**Painting robot arm with turntable, for round table tops**

**Who and why**
- An integrator will fit it into one furniture maker's spray booth, to lacquer the profiled edges of round MDF tops.
- The painters there don't program. They show the robot a job by leading the guns by hand, and it repeats it.
- Wet edges run unless the top keeps turning for two more spray cycles. Loading goes on while another top is sprayed.

**Work**
- Tops: 1,000 mm across, 28 mm thick, with a blind centre hole underneath, 12.5 mm wide and 14 mm deep.
- Each place carries 34 kg. While a top is sprayed or dries, it turns at up to 50 rpm.
- At least 1.4 m of clear air between any two tops, against overspray.
- Next top in place within 5 s.

**Arm**
- 4 kg on an ISO 9409-1-31.5-4-M5 flange, for two air-triggered airless guns.
- Guns sweep sideways along the rim at 1 m/s and repeat within ±5 mm.
- A painter leads them with no more than 50 N.

**Site**
- Everything that moves stays within a circle of 5.1 m.
- Upper face of the tops no higher than 1,350 mm, for loading by hand.
- At most 800 kg without tops. The concrete floor may be drilled.
- Ventilated booth, explosion zone 2, solvent lacquer.
- Supplies: 400 V three-phase and air at 6 bar. Quarter-inch paint hoses come from overhead.
- The control cabinet stands outside the booth; its leads end in size 16B plugs.

**Business**
- 40 machines a year.
- Cost to build, without cabinet and guns: €45,000.

## Design

**Where the robot stands**

A top must turn for two cycles after spraying while another is loaded, so I need four places: loading, spraying and two for drying. With 1.4 m between rims of 1 m tops, the centres are 2.4 m apart, on a radius of 1.70 m, and the tops sweep 4.39 m. A robot beside that circle, with a turret that swings 0.78 m across, needs 5.17 m even if the two touch. That is over 5.1 m. So the robot stands in the middle and the turntable turns round its pedestal.

I put the spindles at 1,805 mm. The tops then sweep 4.61 m, with 1.55 m between rims. Each beam passes 410 mm beside the centre, like a pinwheel. With the turret straight ahead and the upright vertical, the nozzles then stand about 110 and 160 mm off the rim. The beams lie at the height of the turret plate, so their roots keep outside a radius of 430 mm; the plate's tail swings at 390.

Axis 1's clutch, gearbox and motor make a stack of 318 mm. Placed between pedestal and turntable, it would lift the tops from 1,215 to 1,533 mm. It hangs inside the pedestal instead, a ribbed iron drum 327 mm high. At 40 a year a sand-casting pattern pays for itself; the casting needs draft, and a hand hole for the drive.

**An arm that a painter can push**

The work is round and turns, so five axes are enough: turret, shoulder, elbow, wrist pitch and swivel. The upright is 1,000 mm long and the forearm 1,200.

Leading a motor backwards through a reducer feels heavy, so each axis has a tooth clutch after its gearbox, engaged by springs and released by air. An encoder on the joint's side keeps reading while the painter leads. Weight remains. I estimate 13 kg for the forearm at 0.6 m and 3 kg for wrist and guns at 1.35 m, which is 116 N m, or 84 N at the guns. That is over 50 N, so two air cylinders balance the arm. Springs would do it for one set of guns; a regulator suits any.

The 63 mm cylinder pushes with 1,870 N at 6 bar, 172 N m on its 92 mm lever. The 80 mm one gives 216 N m with the upright leaning 45°. With 4 kg I estimate 145 and 165 N m. This decides where the motors go. A main drive weighs 10.6 kg; at the elbow it would add 74 N m to the shoulder and pass what its cylinder gives. Two wrist drives of 4.8 kg, carried at the wrist, would add 113 N m to the elbow, with the same result. So all four sit at the shoulder. A 320 mm crank and a link rod move the forearm as a parallelogram, and roller chains drive the wrist. All sprockets have 19 teeth, so the guns keep their pitch as the arm moves.

With the arm folded, motor and balancer together load the rod with (450 + 172) N m / (0.32 m × sin 40°) = 3.0 kN. A 32 × 3 aluminium tube, 1 m between pins, buckles at about 20 kN.

**Torque, and what twists**

Stretched out, the arm has about 55 kg m² round the turret. To reach 60°/s in 0.25 s takes 230 N m. A 750 W servo gives 2.39 N m × 32 × 5 × 0.9 = 344 N m, the last 5:1 through a 22-tooth pinion and 110 teeth of module 2. I use that motor, ratio and clutch three times, rated at 340 N m, with current limits of 500 N m, and 450 at the elbow. At 500 N m the teeth carry 4.5 kN, so the C45 gears are hardened where they mesh. The shoulder and elbow drives also cover the full weight of 165 and 145 N m if air fails; the clutches then engage and the brakes hold.

At the wrist, 4 kg at 185 mm asks 7.3 N m. The 400 W drives could give 46, and are limited to 20 N m for pitch and 12 for swivel, with peaks of 30 and 14, to spare the stops, keys and mitre gears.

Turret torque twists the upright. With the upright vertical, 340 N m turns its 130 × 4 aluminium tube by 1.2 mrad, or 1.6 mm at the guns, 1.4 m out. A 100 × 4 tube would give 3.7 mm, most of the tolerance of 5 mm. The forearm is a ladder of two 90 × 30 bars, milled out so that the chains run inside them, with rungs and a bent web between. Its elbow bearings sit 64 mm apart. A turret torque of 500 N m puts 7.8 kN on each, and the rod at most 2.1 kN more on one: 9.9 kN, against a static rating of 11.7.

Two tapered roller bearings of 80 mm bore carry the hollow turret shaft. Ten cables and two air lines pass through it, and twist with the turret.

**Turning wet tops without motors on the turntable**

A motor on every beam needs four gearmotors and a slip ring fit for zone 2. The cost aim speaks against that. Three fixed 0.18 kW gearmotors stand at the working stations instead, each with a soft tyre. An arriving arm rolls its own wheel against it, and a chain in the beam turns the spindle. The ratio of 25:1 gives 56 rpm. A 34 kg disc has 4.25 kg m² and needs 5 N m to get there in 5 s, or about 7 with platter and friction; the drive is rated at 15. At the loading station a fixed pad brakes the wheel.

The turntable runs on a toothed slewing ring. I estimate 700 kg m² with full arms. At 400 N m it ramps at 0.57 rad/s², so a quarter turn at 27°/s takes 4.2 s. A torque limiter slips at 700 N m.

The beams are 180 × 100 × 4 steel box. The weakest section is the open channel at the root. Load and own weight make about 640 N m there, on a section modulus of 19.5 cm³: 33 MPa. The hub is welded from laser-cut plate, its seats milled afterwards, which needs no pattern a metre wide.

Most other pieces are laser-cut, turned or milled, which suits 40 a year. The two turret covers are thermoformed from antistatic HDPE, since one simple tool each is all this volume bears.

**Zone 2, cables and hoses**

Motors, encoders and valves are bought for zone 2. Nineteen cables enter a terminal box on the base, each by its own gland, and end at three 16B sockets. The tops are earthed through a conductive rubber mat, the spindle and carbon brushes. The paint hoses are tied to each other, with an earth lead between them, and have a free loop at the wrist. That loop is 446 mm long, and a gun's fitting gets as far as 353 mm from the last tie, so hoses that slid by 93 mm would use it up. A holder of 3 mm aluminium sheet, screwed to the near bar's upper edge, therefore keeps them on the forearm, and the last tie goes round its shelf too. If the hoses pull with 50 N, 57 mm above the bar, its upright of 26 × 3 mm bears 73 MPa; 5052-H32 sheet yields at 160 or more. With the wrist pitched right up, a gun turned sideways can reach the holder, and nothing in the model prevents that yet. The controller could refuse that pose in playback, but not while a painter leads with the clutches released. So the holder's place or the wrist's pitch stop must change before release.

**Putting it together, and getting back in**

The base is levelled and anchored first. The pedestal's plate, with axis 1 and the fixed drives, goes in as one unit, then slewing ring, hub and turret. The shoulder is built between its two cheeks and lowered on; balancers, upright, forearm and link rod follow, and the beams with their spindles come last. Five plugged holes in the turret let a key down to the slewing ring's 24 screws as turret and turntable are turned. The sector gears are dowelled together with the pieces under them, so these are replaced as sets.

**Against the brief**

- Circle: met, 4.61 m of 5.1. Space between tops: met, 1.55 m against 1.4. Height: met, 1,215 mm of 1,350.
- Top speed: met, 56 rpm against 50. Next top: met by calculation, 4.2 s of 5 on an estimated inertia.
- Turning for two more cycles: not met yet. The two drying drives do it while the booth's gate is shut, but loading through the gate stops them, so this too needs the guarded opening in the next point. Between stations a top coasts, and about 2 N m of friction takes a third of its speed in 4.2 s.
- Loading while another top is sprayed: not met yet. Opening the booth's gate stops every drive, so before release the loading place needs a guarded opening of its own, which locks the turntable and limits the turret's swing while someone loads. The model doesn't have it: the opening's place in the fence, the lock and the swing limit are still to be worked out.
- 34 kg at each place: met, with 33 MPa at the beam's root, where S235 yields at 235. Loading changes it by 21 MPa, and even a one-sided butt weld bears 36 two million times. Centre hole: met, by a pin 12 mm thick and 12 mm high.
- 4 kg at the flange: met on estimated masses. The elbow's balancer then needs 5.1 of the 6 bar, which leaves little for a weak air supply, so the buyer has to tell us the lowest pressure at the booth.
- Sideways sweep: met, about 1.25 m/s against 1 with the turret at 60°/s, even where the rim comes closest and the nozzles work at a radius of 1.2 m.
- Repeatability of ±5 mm: to be tested. Chains and clutch teeth add play to the tube's twist.
- Hand force of 50 N: to be tested. Seals and chains add friction that I can't calculate well.
- Mass: about 700 kg of 800, an estimate to be confirmed on the scales.
- Zone 2: to be assessed on the whole machine; its electric parts are bought for it.
- Supplies: met for current, air and the paint hoses from overhead, which the forearm's holder keeps in place.
- Cost: not costed, so the €45,000 isn't shown; it takes suppliers' prices for 40 a year. The fixed top drives, the repeated main drive and the welded hub serve it.

The main weakness is the narrow base, 510 mm wide. Two full places and the stretched arm on one side pull with about 98 kg m past the feet, against 139. Ballast for a factor of two would add some 270 kg and break the mass limit, so every foot takes an M16 floor anchor. The machine mustn't run without them.

design.py (build123d, millimetres) builds the pieces and their assembly, and ends with product, the parts list, where each made piece names the folder of its shop programs. Its other words: bodies: what moves as one, the first standing still; joins: how the copies of a body hold; joints: a tree, each at 0 in the pose drawn; loops: pins that close a linkage; couples: gears, screws, belts and cables; followers: pushed along until they touch; cables: drawn only; order: each copy with the way it comes from, and how far; show: about six seconds of the product at work; stands: false if it is held, hung or bolted down; mounted: what a wall, door or bench holds; carries: the load of its use; yearly: how many are made in a year; spec: the ratings, loads, sizes and flows of such a product; drives: what moves each axis; tools: tool points with their payload; tolerances: datums, sizes and fits that matter, by piece. Part 1 of 6:

FILE: design.py
"""Five-axis self-learning painting robot in the middle of its four-arm carousel."""

import contextlib
import math
from collections import namedtuple

from build123d import *


def polar(r, angle, about=(0, 0)):
    return about[0] + r * math.cos(math.radians(angle)), about[1] + r * math.sin(math.radians(angle))


def circle_of(count, across, first=0):
    return [polar(across / 2, first + 360 * k / count) for k in range(count)]


def corners(x, y, about=(0, 0)):
    return [(about[0] + i * x, about[1] + j * y) for i, j in ((1, 1), (-1, 1), (-1, -1), (1, -1))]


def shifted(points, by):
    return [(x + by[0], y + by[1]) for x, y in points]


def turned(points, angle):
    return [polar(y, angle + 90, polar(x, angle)) for x, y in points]


# ---------------------------------------------------------------- standards and fits
PITCH = {3: 0.5, 4: 0.7, 5: 0.8, 6: 1, 8: 1.25, 10: 1.5, 12: 1.75, 20: 2.5}  # ISO 261 coarse
CLEAR = {3: 3.4, 4: 4.5, 5: 5.5, 6: 6.6, 8: 9, 10: 11, 12: 13.5, 20: 22}  # ISO 273 medium
KEYS = {5: (5, 3, 2.3), 6: (6, 3.5, 2.8), 8: (7, 4, 3.3), 14: (9, 5.5, 3.8)}  # DIN 6885 width: height, depth in shaft, depth in hub
BEARINGS = {  # bore, outside, width, shoulder of the inner ring
    "6801": (12, 21, 5, 14.9), "4903": (17, 30, 14, 22), "6804": (20, 32, 7, 23.8), "3004": (20, 42, 16, 27.5), "6005": (25, 47, 12, 32), "6008": (40, 68, 15, 49),
    "6910": (50, 72, 12, 56.5), "5013": (50, 80, 13, 64), "32016": (80, 125, 29, 100)}
LEAD = 0.5  # lead-in chamfer
EDGE_BREAK = 0.3  # on cut edges that a hand meets
SLIP, SEAT = 0.04, 0.01  # taken off a pilot, added to a bearing's journal (m5)
SLIDE = 0.02  # taken off a shaft where a keyed hub slides on (f6)
HOUSED = 0.01  # taken off a bearing's housing (N7)
WASHERS = {"Washer M6": (6.4, 12, 1.6), "Washer M12": (13, 24, 2.5), "Washer M20": (21, 37, 3), "Cover washer": (6.4, 18, 1.6), "Guide washer": (6.4, 18, 1.6), "Clamping washer M8": (8.4, 23, 4)}  # ISO 7089, ISO 7093 and DIN 6340: bore, outside, thickness
FELT_SQUEEZE = 0.25

# ---------------------------------------------------------------- base and pedestal
RAIL_W, RAIL_H, TUBE_WALL, RAIL_L, RAIL_X, RAIL_Z = 90, 50, 4, 1080, 210, 40
DECK_T, DECK_WAIST, EARTH_AT = 12, 420, (-158, -385)
DECK_Z = RAIL_Z + RAIL_H + DECK_T
FEET = corners(RAIL_X, 480)
BUSH_D, BUSH_WALL = 30, 4
FOOT_LUG = 95  # from a foot's stud to its floor anchor, inside the rail and clear of the deck
LEGS = corners(RAIL_X, RAIL_X)
LEG_D, LEG_H = 55, 48
DRUM_Z, DRUM_H, DRUM_BORE, DRUM_D, DRUM_DRAFT = DECK_Z + LEG_H, 327, 396, 428, 1
DRUM_FLANGE_D, DRUM_FLANGE_H, LUG_D, LUG_H = 494, 35, 66, 55
RIBS, RIB_W, RIB_R = 24, 30, 241
HAND_HOLE_W, HAND_HOLE_TOP, HAND_HOLE_R = 112, 295, 30  # the drive of axis 1 comes out here
DRUM_SCREWS = circle_of(8, 432, 180 / RIBS)
TOP_Z, TOP_T, TOP_D = DRUM_Z + DRUM_H, 15, 500  # the plate on the pedestal
RING_Z, RING_H, RING_INNER_H, RING_STEP, RING_BORE, RING_RACE = TOP_Z + TOP_T, 56, 45.5, 11.5, 342, 414  # slewing ring
RING_RECESS, RING_PLAY, PAD_D, PAD_BORE, PAD_T, PAD_SPIGOT = 2, 0.1, 480, 400, 6, 4  # its two machined seats, each with a pilot
SLEW_Z = RING_Z - RING_RECESS
RING_INNER_CIRCLE, RING_OUTER_CIRCLE = 368, 455
RING_INNER_SCREWS, RING_OUTER_SCREWS = circle_of(12, RING_INNER_CIRCLE), circle_of(12, RING_OUTER_CIRCLE)
RING_TRACK, RING_GREASE_WAY, RING_GREASE_R = 28, -75, 138  # a tube comes up through the plate to a grease hole in the fixed ring
RING_MODULE, RING_TEETH, INDEX_TEETH, INDEX_FACE, INDEX_HUB = 5, 99, 26, 40, 13
INDEX_AT = (0, -RING_MODULE * (RING_TEETH + INDEX_TEETH) / 2)
SENSOR_R, BRUSH_R, BRUSH_L = 285, 262, 80
PANEL_AT, PANEL_H, PANEL_T, PANEL_WING = (20, -415), 180, 4, 50
BOX_W, BOX_D, BOX_WALL, BOX_BACK, BOX_PARTITION = 300, 110, 3, 6, -15  # the terminal box behind the panel: signals to the left of its partition, power to the right
BOX_SCREWS = [(way * (BOX_W / 2 + 12), 75) for way in (-1, 1)]
PANEL_SCREWS = [(x, z) for x in (8 - BOX_W / 2, BOX_PARTITION, BOX_W / 2 - 8) for z in (8, PANEL_H - 8)]
DECK_LANE, LOW_LANE, MID_LANE, HIGH_LANE = (DECK_Z + 5 + 12 * k for k in range(4))  # the cables' heights between deck and pedestal
GLANDS, GLAND_PITCH, GLAND_L = {5: (12, 16), 7: (12, 16), 9: (16, 20)}, 1.5, 22  # EN 62444, by the cable's diameter: thread, across flats
SIGNAL_ROW, POWER_ROW = [-134 + 13 * k for k in range(9)], [3 + 16 * k for k in range(9)]  # the glands stand high and low in turn
ENTRIES = {  # for each cable: its socket, the x and height of its gland, its diameter
    **{f"encoder {axis}": ("signals", x, HIGH_LANE, 5) for axis, x in zip((5, 3, 2, 4, 1), SIGNAL_ROW[::2])},
    **{name: ("signals", x, LOW_LANE, d) for name, d, x in zip(("spray encoder", "sensor", "pressure", "valves"), (5, 5, 5, 7), SIGNAL_ROW[1::2])},
    "index encoder": ("signals", SIGNAL_ROW[1], DECK_Z + 150, 5),
    **{f"axis {axis}": ("servos", x, HIGH_LANE, 9) for axis, x in zip((4, 5, 2, 3, 1), POWER_ROW[::2])},
    **{name: ("gearmotors", x, LOW_LANE, 9) for name, x in zip(("station 1", "station 2", "station 3", "index"), POWER_ROW[1::2])}}
SHIELD, SHIELD_T, SHIELD_SCREWS = [(503, 0), (648, 0), (705, 85), (700, 208), (585, 304)], 3, [(x, 522) for x in (-235, -185, 185, 235)]  # y, z over the deck
SOCKETS, SOCKET_SCREWS, SOCKET_BACK = {"signals": (-82, 130), "servos": (67, 130), "gearmotors": (67, 72)}, corners(51.5, 16), 18  # size 16B bulkhead housings
HANDLE_SOCKET, WING_X = (-118, 62), (BOX_W + PANEL_WING) / 2
AIR_INLET, NIPPLES = (WING_X, 75), [(WING_X, 110 + 25 * k) for k in range(3)]  # clear of the foot's stud

# ---------------------------------------------------------------- carousel
ARMS, ARM_OFFSET, ARM_REACH = 4, 410, 1758
ROOT = (-ARM_OFFSET, ARM_OFFSET)
HUB_Z, HUB_FLOOR, HUB_WALL, HUB_H, SEAT_T = SLEW_Z + RING_H + PAD_T, 10, 5, 91, 12
HUB_R, HUB_RING_R, HUB_BORE, HUB_ARC, HUB_BEND = 505, 365, 410, 38, 6
LOBE_L, LOBE_W, SEAT_L, WHEEL_WAY = 600, 190, 310, 134
LOBE_START = math.sqrt(HUB_RING_R ** 2 - (HUB_R - LOBE_W) ** 2)  # a lobe's inner wall ends on the ring
GUSSET_L, GUSSET_H, GUSSET_WAY = 110, 60, 30  # a gusset backs the ring there
BEAM_Z, BEAM_W, BEAM_H, BEAM_START, BEAM_TIP = HUB_Z + HUB_FLOOR + HUB_H + SEAT_T, 180, 100, 135, 94
CHAIN_SPAN = ARM_REACH - ARM_OFFSET
SHOE_END, SHOE_SIDE, SHOE_TAB = 115, 103, 150
SHOE_SCREWS, SHOE_DOWELS = [(x, y) for x in (-105, 78) for y in (-70, 70)], [(-105, 0), (90, 0)]
BEAM_CAP_T, BEAM_CAP_FOOT, BEAM_CAP_SCREWS = 3, 28, [(18, -50), (18, 50)]  # it comes off to fit and oil the chain
GUIDE_W, GUIDE_T, GUIDE_LIFT, GUIDE_ENDS, GUIDE_SCREWS = 80, 6, 40, (-1230, -170), [(-200 - 333 * k, 0) for k in range(4)]  # the chain slides on it
LID_T, LID_SLOPE, LID_PLAY = 1.5, 7.5, 0.3
LID_SIDE_SCREWS, LID_END_SCREWS = [(-60, 72), (85, 53)], [(-55, 48), (55, 48)]
HOUSING_D, HOUSING_H, HOUSING_FLANGE_D, HOUSING_FLANGE_T, HOUSING_PILOT_D, HOUSING_PILOT_H = 100, 70, 140, 10, 80, 3
HOUSING_SCREWS, HOUSING_SHIFT, RIVET_NUT_D = corners(40, 45), 5, 9  # the housing at the tip slides either way to tension the chain
SPINDLE_D, SPINDLE_COLLAR, SPINDLE_GRIP, SPINDLE_KEY = 25, 27.65, 60, 40
SOCKET_D, SOCKET_COLLAR, SOCKET_H, BOSS_D, BOSS_H = 70, 24, 90, 31.5, 3
POST_D, POST_WALL, POST_SCREW = 60, 4, 44
PLATTER_D, PLATTER_T, MAT_BORE, MAT_T = 450, 6, 384, 2
CENTRE_PIN_D, CENTRE_PIN_H, CENTRE_SHANK = 12, 12, 10
TABLE_D, TABLE_T, TABLE_EDGE, TABLE_Z = 1000, 28, 10, 1215
POST_L = TABLE_Z - TABLE_T - MAT_T - PLATTER_T - (BEAM_Z + BEAM_H + HOUSING_H + SOCKET_COLLAR)
WHEEL_D, WHEEL_RIM, WHEEL_H, TYRE_SQUEEZE, STATION_SHIFT = 120, 28, 95, 4, 3  # each gearmotor slides either way to set the squeeze
STATION_R = math.hypot(*ROOT) - WHEEL_D + TYRE_SQUEEZE
STATIONS, LOADING = (135, 45, -45), -135  # spraying, first drying, second drying; loading
BRAKE_D, BRAKE_SQUEEZE = 80, 2.5  # a fixed pad stops and holds the platter that stands for loading
BRAKE_AT = polar(math.hypot(*ROOT) - (WHEEL_D + BRAKE_D) / 2 + BRAKE_SQUEEZE, LOADING)

# ---------------------------------------------------------------- bought drives
Drive = namedtuple("Drive", "flange pilot bolts screw shaft key shaft_l length square holes bolt clutch_l spigot box_d box_l reach out_d out_key ratio")
MAIN = Drive(80, 70, 90, 6, 19, 6, 35, 150, 100, 41, 8, 58, 70, 80, 90, 105, 20, 6, 32)  # 750 W
SMALL = Drive(60, 50, 70, 5, 14, 5, 30, 125, 76, 30, 6, 52, 58, 60, 70, 80, 16, 5, 40)  # 400 W
DRIVE_FLANGE, DRIVE_SPIGOT, INLINE_L, CLUTCH_SHAFT = 10, 3, 110, 56
ENCODER_D, ENCODER_H, ENCODER_SCREWS = 56, 14, [(0, -22), (0, 22)]
Worm = namedtuple("Worm", "centres half thick neck flange bolts screw pilot shaft key shoulder shaft_l motor_d motor_l ratio stub")
PLATTER_WORM = Worm(50, 68, 104, 35, 104, 100, 8, 60, 20, 6, 24, 64, 122, 180, 25, 16)
INDEX_WORM = Worm(63, 70, 104, 45, 140, 140, 10, 80, 30, 8, 16, 69, 156, 215, 80, 16)

# ---------------------------------------------------------------- gears and chains
MODULE, PINION_TEETH, WHEEL_TEETH, BACKLASH = 2, 22, 110, 0.1
PINION_FACE, PINION_HUB, PINION_HUB_D, WHEEL_FACE = 22, 12, 32, 20
CENTRES = MODULE * (PINION_TEETH + WHEEL_TEETH) / 2
PINION_JOURNAL = CLUTCH_SHAFT + 1  # beyond its pinion, a main clutch's shaft runs in a needle bearing
CAGE_D, CAGE_BORE, CAGE_FLAT, CAGE_PILOT, CAGE_RELIEF, CAGE_RELIEF_D, CAGE_LIP, CAGE_LIP_D = 72, 52, 19, 2, 4, ENCODER_D + 2, 3, 26
CAGE_FLANGE_T, CAGE_EAR, CAGE_SCREWS = 12, 11, [(18, -46), (18, 46)]
CAGE_SEAT = BEARINGS["4903"][1] + SLIP  # the outer ring carries no thrust, and is bonded in against the lip
SHAFT_D, SHAFT_KEY, RING_ABUT = 20, 14, 23.5
JOURNAL, HUB_SEAT = SHAFT_D + SEAT, SHAFT_D - SLIDE
CHAIN_PITCH, CHAIN_W, CHAIN_H, ROLLER_SEAT, SPROCKET_TEETH = 9.525, 13.5, 8.2, 3.25, 19  # ISO 606 06B-1
SPROCKET_R = CHAIN_PITCH / 2 / math.sin(math.pi / SPROCKET_TEETH)
SPROCKET_D, SPROCKET_L, TOOTH_W, SPROCKET_HUB_D, SPROCKET_BOSS, SPROCKET_SCREW = 63, 15, 5.3, 34, 0.7, 6.5
TOOTH_RELIEF, TOOTH_RELIEF_D = 1.1, 54  # ISO 606 side relief
CHAIN_PLANE = SPROCKET_L - TOOTH_W / 2
BUCKLE_PITCHES, NEAR_BUCKLE, FAR_BUCKLE, FOREARM_BUCKLE = 10, 145, 235, 600  # the turnbuckles that close the arm's chains: length, and distances from the elbow
MITRE_MODULE, MITRE_TEETH, MITRE_FACE, MITRE_BACK, MITRE_TOE, MITRE_BORE, MITRE_KEY, GEAR_WASHER_T = 1.5, 24, 8, 27, 13.8, 14, 12, 2

# ---------------------------------------------------------------- axis 1
COLUMN_D, COLUMN_PLAY, COLUMN_H, COLUMN_FLANGE_D, COLUMN_FLANGE_T = 144, 0.16, 99, 190, 14
TAPER_FIT = 0.025  # how tight both rings of the tapered roller bearings sit (m6, N7)
COLUMN_TOP = RING_Z + COLUMN_FLANGE_T
COLUMN_SCREWS = circle_of(6, 168, 30)
GREASE_NOZZLE, GREASE_RING_T = polar(114.5, -50), 0.5
MAST_D, MAST_BORE, MAST_NECK_D, MAST_FLANGE_D, MAST_FLANGE_T, MAST_THREAD, MAST_SPIGOT = 80, 56, 96, 140, 20, 18, 8
MAST_Z = COLUMN_TOP - COLUMN_H - MAST_THREAD
MAST_JOURNAL, CUP_SEAT, BULL_BORE = MAST_D + TAPER_FIT, BEARINGS["32016"][1] - TAPER_FIT, MAST_D + 0.06
SLEEVE_BORE, SLEEVE_D, SLEEVE_GRIP, SLEEVE_H, SLEEVE_SCREWS = 50, 78, 20, 14, circle_of(2, 68, 90)
MAST_SCREWS = circle_of(8, 116, 22.5)
BULL_H, BULL_BOSS, BULL_BOSS_D, BULL_HUB_D, BULL_KEY = 50, 6, 98, 110, 45
DOG_SCREWS, DOG_W, DOG_T, DOG_R, DOG_STOPS = [(-66, 0), (-98, 0)], 32, 8, 152, [polar(140, way * 103.5) for way in (1, -1)]
STOP_D, STOP_H, STOP_PIN_D, STOP_PIN_L, BUFFER_T, BUFFER_L = 30, 50, 16, 40, 4, 18
FOOT_D, FOOT_H, FOOT_T, FOOT_EDGE = 476, 105, 2, 16
PLATE_Z, PLATE_T, PLATE_FRONT, PLATE_REAR, PLATE_HALF, PLATE_TAIL = 683, 20, -180, 235, 288, 390
PLATE_TOP = PLATE_Z + PLATE_T
RIM_SCREWS = [(PLATE_FRONT + 15, 48 * k - 72) for k in range(4)]  # they hold the front of the foot to the plate
# Under the covers, plugged holes let a key down to the slewing ring's screws: axis 1 brings one of four over each inner screw, and the carousel each outer screw under the fifth
INNER_ACCESS, OUTER_ACCESS, ACCESS_D, KEY_WAY_D = [polar(RING_INNER_CIRCLE / 2, angle) for angle in (56, -53, 128, -128)], polar(RING_OUTER_CIRCLE / 2, -38), 22, 16
MAST_L = PLATE_Z - FOOT_T + MAST_SPIGOT - MAST_Z

# ---------------------------------------------------------------- shoulder; (x, z) pairs are measured from its axis
SHOULDER_Z, UPRIGHT, FOREARM, FOREARM_DROP, CRANK = 1000, 1000, 1200, 32, 320
ELBOW_Z = SHOULDER_Z + UPRIGHT
FLOOR = PLATE_TOP - SHOULDER_Z
CHEEK_Y, CHEEK_T, TOE_H, TOE_SCREWS, CHEEK_DOWELS = 83, 20, 32, (-122, 185, 215), (-60, 120)
CHEEK_OUT = CHEEK_Y + CHEEK_T
DOWEL_SLOT_W, DOWEL_SLOT_L, DOWEL_SLOT_DEPTH = 8 + SLIDE, 10, 14  # a cheek's front dowel places it; the rear one stands in a slot, and only keeps it from turning
PINION_WAY, SECTOR_HALF, SECTOR_HUB_R, SECTOR_BORE, SECTOR_SCREW_CIRCLE, SECTOR_SINK = -100, 54, 59, 72, 98, 8
PINION_AT = polar(CENTRES, PINION_WAY)
CRANK_MID = 27  # the crank is in the middle of its swing with the elbow opened so far
ARM_STOPS = [polar(76, PINION_WAY + way * (SECTOR_HALF + 55.6)) for way in (1, -1)]
ELBOW_SWING, ELBOW_STOP_R, ELBOW_PIN_L, HORN_W, HORN_R = 46, 73, 32, 22, 82  # a pin on the block stands between the crank's arm and its horn
COVER_POSTS, CHEEK_FRONT = [(-85, -225), (-85, -50), (145, -45)], -104
STANDOFF_D, STUD_L, STUD_RELIEF, STUD_NECK = 20, 18, 3.5, 7.7  # M10
BLOCK_HALF, BLOCK_X, BLOCK_TOP, BLOCK_R, CHAIN_WAY_X, CHAIN_WAY_Y = 45, 85, 85, 58, 38, 23
TRUNNION_D, TRUNNION_BORE, COLLAR_D, COLLAR_Y, TRUNNION_END = 40, 28, 56, 59, 98
TRUNNION_FLANGE_D, TRUNNION_FLANGE_T, TRUNNION_SCREWS, TRUNNION_SCALLOP, HUB_CLEAR = 72, 7, circle_of(6, 62), 11, 1.5  # the lever and the crank lie round the flanges
CRANK_JOURNAL, CRANK_JOURNAL_END, SLEEVE_STEP, SLEEVE_NOSE = BEARINGS["5013"][0], COLLAR_Y + BEARINGS["5013"][2], 76, 47
LEVER_T, CRANK_T, CRANK_W, CRANK_HUB_R, PIN_R, PIN_BOSS = 15, 12, 44, 59, 92, 13
CRANK_Y = COLLAR_Y - CRANK_T
LEVER_STEP, LEVER_STEP_R = 5, 70  # the lever is thinner at its pin, so that the two balancers pass each other
ANCHOR_WAY, ANCHOR_R, CRANK_PIN_WAY, ANCHOR_SCREWS, ANCHOR_TOE = -35, 400, -80, (-43, 42), 20
ANCHOR_AT = polar(ANCHOR_R, ANCHOR_WAY)
Balancer = namedtuple("Balancer", "bore outside stroke rod rod_l eye face")  # face: how far from the arm's middle the outer side of its eyes lies
SHOULDER_BALANCER, ELBOW_BALANCER = Balancer(80, 88, 50, 20, 262, 12, BLOCK_HALF + LEVER_STEP), Balancer(63, 68, 165, 16, 258, 20, CRANK_Y)
BARREL_START, BARREL_CAP, BARREL_HEAD, PISTON_T = 25, 15, 20, 20
ANCHOR_W = sum(size.face - size.eye for size in (SHOULDER_BALANCER, ELBOW_BALANCER))
ANCHOR_Y = ELBOW_BALANCER.face - ELBOW_BALANCER.eye - ANCHOR_W / 2
CAP_D, CAP_H, CAP_FLOOR, CAP_SLOT, CAP_SINK, CAP_SCREWS, WRIST_SHAFT_END = 100, 22, 4, 9, 8, [(0, -42), (0, 42)], 145
COVER_HALF, COVER_EDGE, COVER_ROUND, COVER_WALL, COVER_DRAFT, COVER_GAP, NEAR_RIM, FAR_RIM = 290, 10, 8, 3, 3, 3, 117, 76
COVER = [(-120, -325, 24), (190, -325, 24), (274, -262, 24), (268, 42, 20), (52, 58, 24), (35, 96, 30), (-2, 124, 30),
         (-115, 134, 80), (-210, 124, 24), (-243, 83, 24), (-237, -123, 24)]  # x, z, corner radius
COVER_HOLE, GRIP_AT, GRIP_L, GRIP_W, GRIP_DEPTH = 8, (95, -120), 96, 44, 8  # the wide holes let a cover grow with the warmth
COVER_SEAL_AT, COVER_SEAL_W, COVER_SEAL_L, COVER_SEAL_T = (-145, 190), 30, 140, 4
GUARD_T, GUARD_EDGE, GUARD_FOOT_W, GUARD_SCREWS, GUARD_POST_Z = 3, 17, 60, [(-132, -32), (-132, -62)], -28
GUARD = [(-116, FLOOR), (-148, FLOOR), (-247, -126), (-247, -12)]
VALVES_AT, REGULATORS_AT, TANK_AT, BOARD_AT = (40, -225), [(150, -180), (150, -245)], (150, 200), (10, 218)
VALVES, VALVE_PITCH = 8, 12  # each valve is driven by the board's channel of the same number
CLUTCH_VALVES, GUN_VALVES = {"axis 2": 1, "axis 3": 2, "axis 1": 3, "axis 4": 4, "axis 5": 5}, (7, 8)  # the clutches' supply zone, and the guns'; valve 6 is spare
BOARD_L, BOARD_W, BOARD_T, BOARD_SCREWS, BOARD_LIFT = 90, 70, 1.6, corners(40, 30), 10
CASE_W, CASE_H, CASE_WALL, CASE_SCREWS, CASE_LID_SCREWS, CASE_GLANDS = 116, 42, 3, [(-66, 0), (66, 0)], corners(50, 50), [(-33, 26), (33, 26)]  # the board's box
PLATE_CLIP, CLIP_BORE, CLIP_SCREW = (-90, -45), 9, 12

# ---------------------------------------------------------------- upright, link rod and forearm
FLANGE_T, FLANGE_R, FLANGE_SCREWS, FLANGE_DOWELS = 14, 72, corners(73, 30), [(-74, 0), (74, 0)]
TUBE_D, TUBE_T, COLLAR_Z, UPRIGHT_COLLAR_D, UPRIGHT_COLLAR_T = 130, 4, 1660, 146, 10
TUBE_L = COLLAR_Z - SHOULDER_Z - BLOCK_TOP - FLANGE_T
HEAD_R, HEAD_T, HEAD_BORE, HEAD_L = 50, 15, 66, ELBOW_Z - COLLAR_Z - UPRIGHT_COLLAR_T
HEAD_SLOT_W, HEAD_SLOT_L, HEAD_SLOT_DEPTH = 32, 240, 7
WEB_X, WEB_T, HOOD_T, HOOD_LEG, HOOD_SCREW = 47, 10, 1.5, 45, 32
WINDOW_AT, WINDOW_L, WINDOW_W = (0, -(NEAR_BUCKLE + FAR_BUCKLE) / 2), 90, 32  # a quarter turn of the wrist's shafts brings each turnbuckle behind this window in the rear web
HATCH_L, HATCH_W, HATCH_SCREWS = 134, 38, shifted([(0, -59), (0, 59)], WINDOW_AT)
ROD_Y, ROD_D, ROD_WALL, ROD_NECK, ROD_PLUG, ROD_PLUG_HEAD, BALL_W, SPACER_D = 12, 32, 3, 30, 30, 10, 16, 32
CONDUIT_D, CONDUIT_OFFSET, TIE_W, TIE_T, TIE_HEIGHTS = 16, 27, 4.8, 1.2, (1310, 1600)
CONDUIT_ENDS, CRANK_TIES, HOSE_D, HOSE_PITCH = (910, 1700), (160, 240), 12, (0, 14, 8)
BAR_Y, BAR_T, BAR_H, BAR_WALL, BAR_WEB, BAR_FLOOR, BAR_THIN = 40, 30, 90, 6, 4, 8, (260, 1135)
BAR_RIM = (BAR_H - BAR_WALL) / 2
HOSE_HOLDER_AT, HOSE_HOLDER_LEAN = (1046, 5, 56.8), 25.6  # the middle of the paint hoses' last tie: along the near bar, out from its inner face, over its upper edge
HOSE_HOLDER_W, HOSE_HOLDER_T, HOSE_HOLDER_GAP, HOSE_HOLDER_SCREWS = 26, 3, 1.2, [(-23, 13), (23, 13)]  # the gap lets the hoses bend over the shelf's front
ISLANDS, ISLAND_D, RUNGS, RUNG_T, RUNG_H, RUNG_SCREWS = (85, 570, 1070), 16, (220, 990), 24, 86, corners(6, 18)
TRAY_ENDS, TRAY_T, TRAY_H, TRAY_DROP, TRAY_SCREWS, TRAY_CLIP = (430, 970), 3, 26, 15, [(450 + 100 * k, 0) for k in range(6)], 470  # the web between the bars takes their shear
ELBOW_PILOT, ELBOW_FLANGE_D, ELBOW_FLANGE_T, ELBOW_BORE, ELBOW_SCREWS = 55, 76, 4, 37, circle_of(6, 65, 30)
SNAP_GROOVE_D, SNAP_GROOVE_W, SNAP_RING_W, SNAP_RING_T, SNAP_RING_GAP = 43.2, 1.6, 2.3, 1.5, 8  # snap ring SB 42 and its groove
PITCH_STOP, PITCH_PIN_D, PITCH_PIN_L, PITCH_BUFFER_L = 49, 12, 95, 50  # the wrist's housing meets it at 121 degrees either way
STRIP_T, STRIP_END = 2, 1110
ELBOW_CAP_D, ELBOW_CAP_H, ELBOW_CAP_T = 66, 17, 3
ELBOW_CAP_SCREWS = [polar(BAR_RIM, angle) for angle in (90, 180, 270)]
WRIST_PLATE_SCREWS = [(STRIP_END + 15, BAR_RIM), (STRIP_END + 15, -BAR_RIM), (FOREARM + BAR_RIM, 0)]
SHAFT_END = BAR_Y + BAR_FLOOR + SPROCKET_L

# ---------------------------------------------------------------- wrist and guns
WRIST_R, WRIST_NEAR, WRIST_FAR, WRIST_FACE, WRIST_BORE, WRIST_PILOT, STUB_T = 32, 28, 34, 40, 42, 4, 6
WRIST_SCREWS = circle_of(4, 52, 45)
RETAINER_D, RETAINER_T = 62, 2
NOSE_PILOT_D, NOSE_FLANGE_D, NOSE_FLANGE_T, NOSE_D, NOSE_END = 40, 62, 6, 44, 78
TOOL_FACE, TOOL_D, TOOL_T, TOOL_PILOT = 90, 43, 10, 20  # ISO 9409-1-31.5-4-M5
TOOL_SCREWS, TOOL_DOWEL = circle_of(4, 31.5, 45), (15.75, 0)
NOSE_PIN_Z, FLANGE_PIN_Z, SWIVEL_PIN_D, SWIVEL_PIN_L, SWIVEL_PIN_THREAD = 64, 85, 5, 12, 6  # the swivel's stop pins
STOP_COLLAR_D, STOP_COLLAR_PLAY, STOP_COLLAR_LIP, NOTCH_OFFSET, NOTCH_SWING = 56, 0.3, 4, 3, 91  # each pin swings so many degrees either way in its notch
HOLDER_T, HOLDER_D, HOLDER_L, HOLDER_ROD = 8, 22, 108, 95
HANDLE_SEAT, STEM_D, STEM_L, STEM_FLAT, STEM_FLAT_L, STEM_STUD = 40, 12, 45, 1.5, 8, 14  # the teaching handle plugs into the holder
HANDLE_AT, HANDLE_WAY, HANDLE_L, HANDLE_W, HANDLE_H = (-545, -36), 64, 125, 40, 32  # it lies on the floor while the robot plays back
GUN_ROD_D, GUN_ROD_L, GUN_Y, GUN_TILT, WRIST_DROP = 12, 140, 43, 30, 9
FITTING_D, FITTING_GRIP, FITTING_H, FITTING_NUT, FITTING_L, FERRULE_D, FITTING_WAYS = 12, 9, 18, (28, 46), 72, 14, (22, 3)  # M12 x 1.5, for a 1/4 inch paint hose; each elbow is set to its own angle
KINK_GUARD_END = 108  # past the ferrule the hose bends inside a close-wound stainless coil, which is drawn as a sleeve


# ================================================================ features
LOW = (Align.CENTER, Align.CENTER, Align.MIN)


def level(z, down=False):
    """The face at height z, looking up, or down with the same x."""
    return Plane((0, 0, z), (1, 0, 0), (0, 0, -1 if down else 1))


def outline(points, plane=Plane.XY):
    """A polygon; a third number rounds that corner."""
    with BuildSketch(plane) as sketch:
        Polygon(*[p[:2] for p in points], align=None)
        for x, y, radius in (p for p in points if len(p) > 2 and p[2]):
            fillet(sketch.vertices().sort_by_distance((x, y, 0))[0], radius)
    return sketch.sketch


def half_section(points):
    """The half section of a round piece as (diameter, z); a third number chamfers that corner."""
    path = [Vector(p[0] / 2, p[1]) for p in points]
    cut = []
    for k, (here, p) in enumerate(zip(path, points)):
        cut += [here + (path[j % len(path)] - here).normalized() * p[2] for j in (k - 1, k + 1)] if len(p) > 2 else [here]
    return outline([(v.X, v.Y) for v in cut], Plane.XZ)


def grown(points, by):
    """An anticlockwise polygon with every side moved outward; its corner radii follow."""
    out = []
    for before, p, after in zip(points[-1:] + points[:-1], points, points[1:] + points[:1]):
        a, b = Vector(p[0] - before[0], p[1] - before[1]).normalized(), Vector(after[0] - p[0], after[1] - p[1]).normalized()
        shift = Vector(a.Y + b.Y, -a.X - b.X) * (by / (1 + a.dot(b)))
        out.append((p[0] + shift.X, p[1] + shift.Y, p[2] + math.copysign(1, a.cross(b).Z) * by))
    return out


def bent(path, thick, radius, plane=Plane.XY):
    """The section of a bent sheet that lies to the left of a path; radius is the inner one."""
    ways = [Vector(b[0] - a[0], b[1] - a[1]).normalized() for a, b in zip(path, path[1:])]
    right, left = [], []
    for p, a, b in zip(path, ways[:1] + ways, ways + ways[-1:]):
        turn, shift = a.cross(b).Z, Vector(-a.Y - b.Y, a.X + b.X) * (thick / (1 + a.dot(b)))
        radii = (0, 0) if abs(turn) < 1e-9 else (radius + thick, radius) if turn > 0 else (radius, radius + thick)
        right.append((*p, radii[0]))
        left.append((p[0] + shift.X, p[1] + shift.Y, radii[1]))
    return outline(right + left[::-1], plane)


def lobe(radius, at, boss):
    """A hub and a boss, joined by their tangents."""
    way, spread = math.degrees(math.atan2(at[1], at[0])), math.degrees(math.acos((radius - boss) / math.hypot(*at)))
    with BuildSketch() as sketch:
        Circle(radius)
        with Locations(at):
            Circle(boss)
        Polygon(polar(radius, way - spread), polar(boss, way - spread, at), polar(boss, way + spread, at), polar(radius, way + spread), align=None)
    return sketch.sketch


def box_section(width, height, plane):
    with BuildSketch(plane) as sketch:
        RectangleRounded(width, height, 2 * TUBE_WALL)
        RectangleRounded(width - 2 * TUBE_WALL, height - 2 * TUBE_WALL, TUBE_WALL, mode=Mode.SUBTRACT)
    return sketch.sketch


def half_tooth(module, teeth, radius, backlash):
    """Half the angle that a 20 degree involute tooth takes at a radius."""
    base = module * teeth / 2 * math.cos(math.radians(20))
    involute = lambda angle: math.tan(angle) - angle
    return math.degrees((math.pi * module / 2 - backlash) / (module * teeth) + involute(math.radians(20)) - involute(math.acos(min(base / radius, 1))))


def root_fillet(module, teeth, backlash):
    """(radius, angle from the tooth's middle) along the fillet that a hob with a tip radius of a quarter module leaves."""
    pitch, nose, pressure = module * teeth / 2, module / 4, math.radians(20)
    flat = math.pi * module / 4 + backlash / 2 - module * math.tan(pressure) - nose / math.cos(pressure)
    for lean in map(math.radians, (90, 45, 20)):
        x, y = module / math.tan(lean) + nose * math.cos(lean), pitch - module - nose * math.sin(lean)
        yield math.hypot(x, y), 180 / teeth - math.degrees(math.atan2(x, y) - (module / math.tan(lean) - flat) / pitch)


def gear(module, teeth, z=0, backlash=BACKLASH, half=None):
    """A face with involute teeth, the first on +x; half: a sector of that half angle."""
    tip, step, fillet_points = module * (teeth / 2 + 1), 360 / teeth, list(root_fillet(module, teeth, backlash))
    (root, foot), start = fillet_points[0], fillet_points[2][0]
    flank = [fillet_points[2], *[(r, half_tooth(module, teeth, r, backlash)) for r in (0.6 * start + 0.4 * tip, tip)]]
    spot = lambda r, angle: (*polar(r, angle), z)
    arc = lambda r, a, b: Edge.make_three_point_arc(spot(r, a), spot(r, (a + b) / 2), spot(r, b))
    middles = [k * step for k in (range(-int(half / step), int(half / step) + 1) if half else range(teeth))]
    edges = []
    for middle in middles:
        edges += [Edge.make_three_point_arc(*[spot(r, middle + way * angle) for r, angle in curve]) for curve in (fillet_points, flank) for way in (-1, 1)]
        edges += [arc(tip, middle - flank[2][1], middle + flank[2][1]), arc(root, middle + foot, min(middle + step - foot, half or 360))]
    if half:
        edges += [arc(root, -half, middles[0] - foot), *[Edge.make_line(spot(0, 0), spot(root, way * half)) for way in (-1, 1)]]
    face = Face(Wire(edges))
    return face if face.normal_at().Z > 0 else -face


def rod(d, start, end, plane=Plane.XY, points=((0, 0),), mode=Mode.ADD):
    """Round stock between two heights over a plane."""
    with Locations(*[plane.location * Pos(x, y, min(start, end)) for x, y in points]):
        Cylinder(d / 2, abs(end - start), align=LOW, mode=mode)


def slab(x, y, z, mode=Mode.ADD):
    """A block between two values along each axis."""
    with Locations((sum(x) / 2, sum(y) / 2, sum(z) / 2)):
        Box(abs(x[1] - x[0]), abs(y[1] - y[0]), abs(z[1] - z[0]), mode=mode)


def holes(face, points, d, depth, lead=0):
    """Plain holes into a face, with a lead-in if wanted."""
    rod(d, -depth, 0, face, points, Mode.SUBTRACT)
    if lead:
        with Locations(*[face.location * Pos(x, y, -lead) for x, y in points]):
            Cone(d / 2, d / 2 + lead, lead, align=LOW, mode=Mode.SUBTRACT)


def drilled(face, points, d, depth):
    """Blind holes that end in the drill's point."""
    point = d / 2 / math.tan(math.radians(59))
    holes(face, points, d, depth)
    with Locations(*[face.location * Pos(x, y, -depth - point) for x, y in points]):
        Cone(0, d / 2, point, align=LOW, mode=Mode.SUBTRACT)


def tapped(face, points, d, depth):
    """Blind threads; the tap drill goes three pitches further."""
    drilled(face, points, round(d - PITCH[d] + 0.01, 1), depth + 3 * PITCH[d])
    holes(face, points, d, depth)


def break_edges(part, *heights):
    """Every edge that the level faces at these heights have so far."""
    chamfer([edge for face in part.faces().filter_by(Plane.XY) if any(abs(face.center().Z - z) < 0.01 for z in heights) for edge in face.edges()], EDGE_BREAK)


def break_ends(part):
    """Every edge that the two ends of a length along x have."""
    chamfer(part.faces().filter_by(Plane.YZ).edges(), EDGE_BREAK)


def seat_for(size):
    """Diameter and depth of the bore for a bearing."""
    return BEARINGS[size][1] - HOUSED, BEARINGS[size][2]


def key_seat(shaft, width, length, z):
    """A key seat with round ends on the +x side of a shaft."""
    with BuildSketch(Plane((shaft / 2 - KEYS[width][1], 0, z), (0, 0, 1), (1, 0, 0))) as sketch:
        SlotOverall(length, width)
    extrude(sketch.sketch, amount=shaft, mode=Mode.SUBTRACT)


def end_seat(z, way):
    """The seat of a sprocket's square-ended key, which runs out of a shaft's end at z; way: toward the shaft's middle."""
    straight = (SPROCKET_L + SHAFT_KEY) / 2
    key_seat(HUB_SEAT, 6, straight + 6, z + way * straight / 2)


def keyway(bore, width, start, end):
    """A keyway on the +x side of a bore."""
    slab((0, bore / 2 + KEYS[width][2]), (-width / 2, width / 2), (start, end), Mode.SUBTRACT)


def radial(radius, z, angle=90):
    """The spot on a round face from which a cross hole goes in."""
    return Plane((*polar(radius, angle), z), (0, 0, 1), (*polar(1, angle), 0))


# ================================================================ base and pedestal
def make_base_rail():
    with BuildPart() as piece:
        extrude(box_section(RAIL_W, RAIL_H, Plane.YZ), amount=RAIL_L / 2, both=True)
        break_ends(piece)
        holes(level(RAIL_H / 2), [(y, 0) for x, y in FEET if x > 0], CLEAR[20], RAIL_H)
        holes(level(RAIL_H / 2), [(y, 0) for x, y in LEGS if x > 0], CLEAR[12], TUBE_WALL)
    return piece.part


def make_foot_bush():  # it takes the squeeze of the foot's two nuts inside the rail
    with BuildPart() as piece:
        rod(BUSH_D, 0, RAIL_H - 2 * TUBE_WALL)
        holes(level(RAIL_H), [(0, 0)], BUSH_D - 2 * BUSH_WALL, RAIL_H)
    return piece.part


def make_base_tie():
    with BuildPart() as piece:
        extrude(box_section(RAIL_W, RAIL_H, Plane.YZ), amount=RAIL_X - RAIL_W / 2, both=True)
        break_ends(piece)
    return piece.part


def make_base_deck():
    outer, inner, end = RAIL_X + RAIL_W / 2, RAIL_X - RAIL_W / 2, RAIL_L / 2
    half = [(outer, end, 5), (inner, end, 5), (inner - 40, DECK_WAIST, 60), (40 - inner, DECK_WAIST, 60), (-inner, end, 5), (-outer, end, 5)]
    with BuildPart() as piece:
        extrude(outline(half + [(-x, -y, r) for x, y, r in half]), amount=DECK_T)
        break_edges(piece, 0, DECK_T)
        holes(level(DECK_T), FEET, CLEAR[20], DECK_T)
        holes(level(DECK_T), LEGS, 12, DECK_T)
        holes(level(DECK_T), [(PANEL_AT[0] + x, PANEL_AT[1] + y) for x, y in BOX_SCREWS] + SHIELD_SCREWS, 8, DECK_T)
        holes(level(DECK_T), [EARTH_AT], 6, DECK_T)
    return piece.part


def make_pedestal_leg():
    with BuildPart() as piece:
        revolve(half_section([(CLEAR[12], 0), (LEG_D, 0, 1), (LEG_D, LEG_H, 1), (CLEAR[12], LEG_H)]), Axis.Z)
    return piece.part


def pedestal_body(stock=0):
    """The ribbed drum with its flange and lugs, solid; stock lengthens its top."""
    slope = math.tan(math.radians(DRUM_DRAFT))

    def ribbed(z):
        less = (z - DRUM_FLANGE_H) * slope
        with BuildSketch(level(z)) as sketch:
            Circle(DRUM_D / 2 - less)
            with PolarLocations((RIB_R - less) / 2, RIBS, 180 / RIBS):
                Rectangle(RIB_R - less, RIB_W - 2 * less)
            fillet([v for v in sketch.vertices() if math.hypot(v.X, v.Y) < DRUM_D / 2 + 1], 5 + less)
            fillet([v for v in sketch.vertices() if math.hypot(v.X, v.Y) > RIB_R - less], 9 - less)
        return sketch.sketch

    def flange(z):
        less = z * slope
        with BuildSketch(level(z)) as sketch:
            Circle(DRUM_FLANGE_D / 2 - less)
            for angle in (45, 135):
                SlotCenterToCenter(2 * math.hypot(*LEGS[0]), LUG_D + 8 - 2 * less, rotation=angle)
            fillet([v for v in sketch.vertices() if math.hypot(v.X, v.Y) < DRUM_FLANGE_D / 2 + 1], 30 + less)
        return sketch.sketch

    with BuildPart() as lug:
        foot = LUG_D / 2 + 3
        revolve(outline([(0, 1), (foot, 1), (foot, DRUM_FLANGE_H), (LUG_D / 2, DRUM_FLANGE_H, 2.5), (LUG_D / 2 - 1, LUG_H), (0, LUG_H)], Plane.XZ), Axis.Z)
    with BuildPart() as body:
        loft([flange(0), flange(DRUM_FLANGE_H)], ruled=True)
        loft([ribbed(DRUM_FLANGE_H), ribbed(DRUM_H + stock)], ruled=True)
        fillet([e for e in body.edges() if abs(e.center().Z - DRUM_FLANGE_H) < 0.01 and math.hypot(*tuple(e @ 0.5)[:2]) < RIB_R + 3], 2.5)
        with Locations(*LEGS):
            add(lug.part)
    return body.part


def hand_hole():
    """The opening in the drum's side, drawn on to 3 beyond the ribs."""
    slope, foot, reach = math.tan(math.radians(DRUM_DRAFT)), HAND_HOLE_W / 2, RIB_R + 3
    less = (HAND_HOLE_TOP - DRUM_FLANGE_H) * slope
    with BuildPart() as opening:
        extrude(outline([(-foot, DRUM_FLANGE_H), (foot, DRUM_FLANGE_H), (foot - less, HAND_HOLE_TOP, HAND_HOLE_R), (less - foot, HAND_HOLE_TOP, HAND_HOLE_R)], Plane.YZ), amount=reach + 1)
        revolve(outline([(0, DRUM_FLANGE_H), (reach, DRUM_FLANGE_H), (reach - less, HAND_HOLE_TOP), (0, HAND_HOLE_TOP)], Plane.YZ), Axis.Z, mode=Mode.INTERSECT)
    return opening.part


def make_pedestal():
    with BuildPart() as piece:
        add(pedestal_body())
        add(hand_hole(), mode=Mode.SUBTRACT)
        holes(level(DRUM_H), [(0, 0)], DRUM_BORE, DRUM_H)
        holes(level(LUG_H), LEGS, CLEAR[12], LUG_H)
        tapped(level(DRUM_H), DRUM_SCREWS, 8, 18)
    return piece.part


def worm_screws(worm, about=(0, 0)):
    return [polar(worm.bolts / 2, 45 + 90 * k, about) for k in range(4)]


def make_pedestal_plate():
    top, stations = level(TOP_T), [polar(STATION_R, angle) for angle in STATIONS]
    with BuildPart() as piece:
        with BuildSketch() as sketch:
            Circle(TOP_D / 2)
            for at, width in [*((at, 140) for at in stations), (INDEX_AT, 180), ((0, SENSOR_R), 50), (BRAKE_AT, 80)]:
                with Locations((at[0] / 2, at[1] / 2)):
                    SlotCenterToCenter(math.hypot(*at), width, rotation=math.degrees(math.atan2(at[1], at[0])))
            fillet([v for v in sketch.vertices() if abs(math.hypot(v.X, v.Y) - TOP_D / 2) < 0.01], 10)
            with Locations((CENTRES, -52)):
                SlotOverall(64, 16, rotation=90, mode=Mode.SUBTRACT)  # way for the encoder's cable
        extrude(amount=TOP_T)
        break_edges(piece, 0, TOP_T)
        holes(top, [(0, 0)], COLUMN_D, TOP_T, LEAD)
        holes(top, [(CENTRES, 0)], MAIN.spigot, TOP_T, LEAD)
        holes(top, shifted(CAGE_SCREWS, (CENTRES, 0)), 10, TOP_T)
        holes(top, stations, PLATTER_WORM.pilot + 2 * STATION_SHIFT, TOP_T)
        holes(top, [p for at in stations for p in worm_screws(PLATTER_WORM, at)], PLATTER_WORM.screw + 2 * STATION_SHIFT, TOP_T)
        holes(top, [INDEX_AT], INDEX_WORM.pilot, TOP_T)
        holes(top, [*DRUM_SCREWS, polar(RING_GREASE_R, RING_GREASE_WAY)], CLEAR[8], TOP_T)
        holes(top, worm_screws(INDEX_WORM, INDEX_AT), CLEAR[10], TOP_T)
        holes(top, COLUMN_SCREWS + corners(MAIN.holes, MAIN.holes, (CENTRES, 0)), 8, TOP_T)
        holes(top, RING_INNER_SCREWS + DOG_STOPS, 12, TOP_T)
        holes(top, [(0, SENSOR_R), (0, BRUSH_R)], 12.5, TOP_T)
        holes(top, [BRAKE_AT], CLEAR[12], TOP_T)
        holes(top, [GREASE_NOZZLE], 6, TOP_T)
        with BuildSketch(top):  # the slewing ring's seat
            Circle(RING_RACE / 2)
            Circle((RING_BORE - RING_PLAY) / 2, mode=Mode.SUBTRACT)
        extrude(amount=-RING_RECESS, mode=Mode.SUBTRACT)
    return piece.part


def connector_panel_blank():
    face = Plane((0, 0, 0), (1, 0, 0), (0, -1, 0))
    with BuildPart() as piece:
        with BuildSketch(face):
            with Locations((PANEL_WING / 2, PANEL_H / 2)):
                RectangleRounded(BOX_W + PANEL_WING, PANEL_H - 2, 4)
            with Locations(*SOCKETS.values()):
                RectangleRounded(86, 35, 3, mode=Mode.SUBTRACT)
        extrude(amount=-PANEL_T)
        holes(face, [(x + u, z + v) for x, z in SOCKETS.values() for u, v in SOCKET_SCREWS], 4, PANEL_T)
        holes(face, [AIR_INLET, HANDLE_SOCKET], 12.5, PANEL_T)
        holes(face, NIPPLES, 6, PANEL_T)
        holes(face, PANEL_SCREWS, CLEAR[5], PANEL_T)
    return piece.part


def make_connector_panel():
    """It is the lid of the terminal box; air and grease pass through it beside the box."""
    with BuildPart() as piece:
        add(connector_panel_blank())
        chamfer([edge for face in piece.faces().filter_by(Plane.XZ) for edge in face.outer_wire().edges()], EDGE_BREAK)
    return piece.part


def make_brake_post():
    with BuildPart() as piece:
        revolve(half_section([(12, 0), (STOP_D, 0, LEAD), (STOP_D, STOP_H, 1), (12, STOP_H)]), Axis.Z)
    return piece.part


def drive_shield_blank():
    with BuildPart() as piece:
        extrude(bent(SHIELD, SHIELD_T, SHIELD_T, Plane.YZ), amount=RAIL_X + RAIL_W / 2, both=True)
        holes(level(SHIELD_T), SHIELD_SCREWS, CLEAR[8], SHIELD_T)
    return piece.part


def make_drive_shield():
    """It keeps the overspray from the stations' drives."""
    with BuildPart() as piece:
        add(drive_shield_blank())
        sides = piece.faces().filter_by(Plane.YZ).edges()
        ends = [edge for edge in piece.edges().filter_by(Axis.X) if min(math.dist((edge.center().Y, edge.center().Z), end) for end in (SHIELD[0], SHIELD[-1])) < 2 * SHIELD_T]
        chamfer([*sides, *ends], EDGE_BREAK)
    return piece.part


def make_index_pinion():
    bore, top = INDEX_WORM.shaft, INDEX_HUB + INDEX_FACE
    with BuildPart() as piece:
        extrude(gear(RING_MODULE, INDEX_TEETH, INDEX_HUB, 2 * BACKLASH), amount=INDEX_FACE)
        revolve(half_section([(0, 0), (60, 0, LEAD), (60, INDEX_HUB), (0, INDEX_HUB)]), Axis.Z)
        holes(level(0, True), [(0, 0)], bore, top, LEAD)
        keyway(bore, INDEX_WORM.key, 0, top)
        holes(radial(30, INDEX_HUB / 2, 180), [(0, 0)], 6, 30)
    return piece.part


# ================================================================ carousel hub
def make_hub_floor():
    with BuildPart() as piece:
        with BuildSketch():
            Circle(HUB_R)
            with PolarLocations(0, ARMS):
                add(outline([(0, HUB_R), (-LOBE_L, HUB_R), (-LOBE_L, HUB_R - LOBE_W, HUB_BEND + HUB_WALL), (0, HUB_R - LOBE_W)]))
        extrude(amount=HUB_FLOOR)
        break_edges(piece, 0, HUB_FLOOR)
        holes(level(HUB_FLOOR), [(0, 0)], HUB_BORE, HUB_FLOOR)
        holes(level(HUB_FLOOR), RING_OUTER_SCREWS, CLEAR[12], HUB_FLOOR)
        holes(level(HUB_FLOOR), corners(ARM_OFFSET, ARM_OFFSET), WHEEL_WAY, HUB_FLOOR)
        holes(level(HUB_FLOOR), circle_of(ARMS, 2 * SENSOR_R), 24, HUB_FLOOR)  # the station sensor looks for these
    return piece.part


def make_hub_pad():  # the slewing ring's seat and pilot, machined in the welded hub
    pilot = RING_RACE - RING_PLAY
    with BuildPart() as piece:
        revolve(half_section([(PAD_BORE, -PAD_SPIGOT), (pilot, -PAD_SPIGOT), (pilot, 0), (PAD_D, 0), (PAD_D, PAD_T), (PAD_BORE, PAD_T)]), Axis.Z)
        holes(level(PAD_T), RING_OUTER_SCREWS, CLEAR[12], PAD_T)
    return piece.part

def make_hub_ring():
    with BuildPart() as piece:
        with BuildSketch():
            Circle(HUB_RING_R)
            Circle(HUB_RING_R - HUB_WALL, mode=Mode.SUBTRACT)
        extrude(amount=HUB_H)
        break_edges(piece, HUB_H)
    return piece.part


def hub_wall_blank():
    inner = HUB_R - HUB_WALL
    with BuildPart() as piece:
        with BuildSketch():
            with BuildLine():
                Polyline((0, HUB_R), (-LOBE_L, HUB_R), (-LOBE_L, inner), (0, inner))
                CenterArc((0, 0), inner, 90, -HUB_ARC)
                CenterArc((0, 0), HUB_R, 90, -HUB_ARC)
                Line(polar(inner, 90 - HUB_ARC), polar(HUB_R, 90 - HUB_ARC))
            make_face()
        extrude(amount=HUB_H)
    return piece.part


def make_hub_wall():
    with BuildPart() as piece:
        add(hub_wall_blank())
        ends = piece.faces().sort_by(SortBy.AREA)[:2]
        chamfer([*ends.edges().filter_by(Axis.Z), *piece.edges().group_by(Axis.Z)[-1]], EDGE_BREAK)
    return piece.part


def hub_lobe_blank():
    with BuildPart() as piece:
        path = [(-LOBE_L, HUB_R - HUB_WALL), (-LOBE_L, HUB_R - LOBE_W), (-LOBE_START, HUB_R - LOBE_W)]
        extrude(bent(path, HUB_WALL, HUB_BEND), amount=HUB_H)
    return piece.part


def make_hub_lobe():
    with BuildPart() as piece:
        add(hub_lobe_blank())
        break_edges(piece, HUB_H)
    return piece.part


def make_hub_rib():
    with BuildPart() as piece:
        slab((HUB_RING_R, HUB_R - HUB_WALL), (0, HUB_H), (0, HUB_WALL))
    return piece.part


def make_hub_gusset():
    outer = HUB_RING_R - HUB_WALL
    with BuildPart() as piece:
        extrude(outline([(outer - GUSSET_L, 0), (outer, 0), (outer, GUSSET_H), (outer - 15, GUSSET_H, 5), (outer - GUSSET_L, 15, 5)]), amount=HUB_WALL)
    return piece.part


def make_hub_seat():
    end, side = ARM_OFFSET - LOBE_L, LOBE_W / 2
    with BuildPart() as piece:
        extrude(outline([(end, -side, HUB_BEND + HUB_WALL), (end + SEAT_L, -side, 5), (end + SEAT_L, side, 5), (end, side, 2)]), amount=SEAT_T)
        break_edges(piece, 0, SEAT_T)
        holes(level(SEAT_T), [(0, 0)], WHEEL_WAY, SEAT_T)
        holes(level(SEAT_T), SHOE_SCREWS, 12, SEAT_T)
        holes(level(SEAT_T), SHOE_DOWELS, 10, SEAT_T)
    return piece.part


# ================================================================ carousel arm, measured from its root shaft
def make_beam():
    with BuildPart() as piece:
        extrude(box_section(BEAM_W, BEAM_H, Plane.YZ.offset(-BEAM_START)), amount=BEAM_START - CHAIN_SPAN - BEAM_TIP)
        break_ends(piece)
        with BuildSketch(level(BEAM_H / 2)):
            with Locations((-CHAIN_SPAN, 0)):
                SlotCenterToCenter(2 * HOUSING_SHIFT, HOUSING_PILOT_D)
        extrude(amount=-TUBE_WALL, mode=Mode.SUBTRACT)
        holes(level(BEAM_H / 2), [(x - CHAIN_SPAN, y) for x, y in HOUSING_SCREWS], RIVET_NUT_D, TUBE_WALL)
        under = level(TUBE_WALL - BEAM_H / 2)
        holes(under, shifted(BEAM_CAP_SCREWS, (-CHAIN_SPAN - BEAM_TIP, 0)), CLEAR[4], TUBE_WALL)
        holes(under, GUIDE_SCREWS, CLEAR[6], TUBE_WALL)
        holes(under, [(-CHAIN_SPAN, 0)], 12, TUBE_WALL)  # M12 x 1 for the earthing brush
    return piece.part


def make_beam_cap():
    """It stands inside the tube's end, on a foot that is screwed to the tube's floor."""
    wide, high, knee = BEAM_W - 2 * TUBE_WALL - 1, BEAM_H - 2 * TUBE_WALL - 0.5, 3 * BEAM_CAP_T
    with BuildPart() as piece:
        extrude(bent([(0, 2 * knee), (0, 0), (BEAM_CAP_FOOT, 0)], BEAM_CAP_T, BEAM_CAP_T, Plane.XZ), amount=wide / 2 - TUBE_WALL, both=True)
        extrude(outline([(-wide / 2, knee), (wide / 2, knee), (wide / 2, high, TUBE_WALL), (-wide / 2, high, TUBE_WALL)], Plane.YZ), amount=BEAM_CAP_T)
        holes(level(BEAM_CAP_T), BEAM_CAP_SCREWS, 4, BEAM_CAP_T)
    return piece.part


def make_chain_guide():
    with BuildPart() as piece:
        extrude(outline([(x, y, 10) for x, y in corners((GUIDE_ENDS[1] - GUIDE_ENDS[0]) / 2, GUIDE_W / 2, (sum(GUIDE_ENDS) / 2, 0))]), amount=GUIDE_T)
        holes(level(GUIDE_T), GUIDE_SCREWS, CLEAR[6], GUIDE_T)
    return piece.part


def make_root_shoe():
    half, fall = BEAM_W / 2, math.tan(math.radians(LID_SLOPE)) * (BEAM_START + SHOE_SIDE)
    with BuildPart() as piece:
        extrude(bent([(-half, BEAM_H), (-half, 0), (half, 0), (half, BEAM_H)], TUBE_WALL, TUBE_WALL, Plane.YZ.offset(-BEAM_START)), amount=BEAM_START + SHOE_SIDE)
        extrude(outline([(-BEAM_START, BEAM_H - 4), (SHOE_SIDE, BEAM_H - 4 - fall), (SHOE_SIDE, BEAM_H), (-BEAM_START, BEAM_H)], Plane.XZ), amount=half, both=True, mode=Mode.SUBTRACT)
        extrude(bent([(SHOE_SIDE, 0), (SHOE_END, 0), (SHOE_END, 60)], TUBE_WALL, TUBE_WALL, Plane.XZ), amount=SHOE_TAB / 2, both=True)
        holes(level(TUBE_WALL), [(0, 0)], HOUSING_D + 0.5, TUBE_WALL)
        holes(level(TUBE_WALL), HOUSING_SCREWS, RIVET_NUT_D, TUBE_WALL)
        holes(level(TUBE_WALL), SHOE_SCREWS, CLEAR[12], TUBE_WALL)
        holes(level(TUBE_WALL), SHOE_DOWELS, 10, TUBE_WALL)
        holes(Plane.XZ.offset(half), LID_SIDE_SCREWS, 4, BEAM_W)
        holes(Plane.YZ.offset(SHOE_END), LID_END_SCREWS, 4, TUBE_WALL)
    return piece.part


def root_cover_blank():
    half, start, end = BEAM_W / 2 + LID_PLAY + LID_T, 1 - BEAM_START, SHOE_END + LID_PLAY + LID_T
    along, up = Vector(*polar(1, -LID_SLOPE)), Vector(*polar(1, 90 - LID_SLOPE))
    on_top = lambda s, drop=0: tuple(Vector(start, BEAM_H) + along * s - up * drop)[:2]
    length = (end - start) / along.X
    across = Plane((start, 0, BEAM_H), (0, 1, 0), (along.X, 0, along.Y))
    with BuildPart() as piece:
        extrude(bent([(half, -2 * BEAM_H), (half, 0), (-half, 0), (-half, -2 * BEAM_H)], LID_T, LID_T, across), amount=length, both=True)
        side = [on_top(0, -1), on_top(0, 4), (start, 2), (SHOE_END - 3, 2), on_top(length - 5, 4), on_top(length - 5, -1)]
        extrude(outline(side, Plane.XZ), amount=half + 1, both=True, mode=Mode.INTERSECT)
        extrude(bent([(end, 2), on_top(length), on_top(length - 5)], LID_T, LID_T, Plane.XZ), amount=half - 4, both=True)
        holes(Plane.XZ.offset(half), LID_SIDE_SCREWS, CLEAR[5], 2 * half)
        holes(Plane.YZ.offset(end), LID_END_SCREWS, CLEAR[5], LID_T)
    return piece.part


def make_root_cover():
    with BuildPart() as piece:
        add(root_cover_blank())
        long = piece.edges().filter_by(lambda edge: edge.length > BEAM_H)
        chamfer([*long.group_by(Axis.Z)[0], *long.sort_by(Axis.X)[:2]], EDGE_BREAK)
        upright = piece.edges().filter_by(Axis.Z, tolerance=1).filter_by(lambda edge: edge.length > BEAM_H / 2)
        chamfer(upright.sort_by(Axis.X)[:4], EDGE_BREAK)
    return piece.part


def make_spindle_housing():
    seat, width = seat_for("6005")
    low, pilot = -HOUSING_PILOT_H, HOUSING_PILOT_D - 0.1
    with BuildPart() as piece:
        revolve(half_section([(seat, low, LEAD), (pilot, low, LEAD), (pilot, 0), (HOUSING_FLANGE_D, 0, LEAD), (HOUSING_FLANGE_D, HOUSING_FLANGE_T, 1), (HOUSING_D, HOUSING_FLANGE_T),
                         (HOUSING_D, 25), (HOUSING_D - 12, HOUSING_H), (seat, HOUSING_H, LEAD), (seat, HOUSING_H - width), (42, HOUSING_H - width), (42, low + width), (seat, low + width)]), Axis.Z)
        with BuildSketch():
            with Locations(*HOUSING_SCREWS):
                SlotCenterToCenter(2 * HOUSING_SHIFT, CLEAR[6])
        extrude(amount=HOUSING_FLANGE_T, mode=Mode.SUBTRACT)
    return piece.part


SPINDLE_L = HOUSING_PILOT_H + HOUSING_H + SPINDLE_GRIP - 1
SPINDLE_KEY_Z = SPINDLE_L - SPINDLE_GRIP / 2


def make_spindle():
    low = -SPINDLE_COLLAR - SPROCKET_L
    with BuildPart() as piece:
        revolve(half_section([(0, low), (HUB_SEAT, low, LEAD), (HUB_SEAT, -SPINDLE_COLLAR), (30, -SPINDLE_COLLAR, LEAD), (30, 0, LEAD), (SPINDLE_D + SEAT, 0), (SPINDLE_D + SEAT, SPINDLE_L, 1), (0, SPINDLE_L)]), Axis.Z)
        end_seat(low, 1)
        key_seat(SPINDLE_D + SEAT, 8, SPINDLE_KEY, SPINDLE_KEY_Z)
        tapped(level(SPINDLE_L), [(0, 0)], 8, 18)
    return piece.part


def bush(bore, outside, length):
    with BuildPart() as piece:
        revolve(half_section([(bore, 0), (outside, 0, 0.3), (outside, length, 0.3), (bore, length)]), Axis.Z)
    return piece.part


def make_spindle_spacer():  # the end screw clamps both inner rings through it
    return bush(SPINDLE_D + 0.2, 31, HOUSING_PILOT_H + HOUSING_H - 2 * BEARINGS["6005"][2])
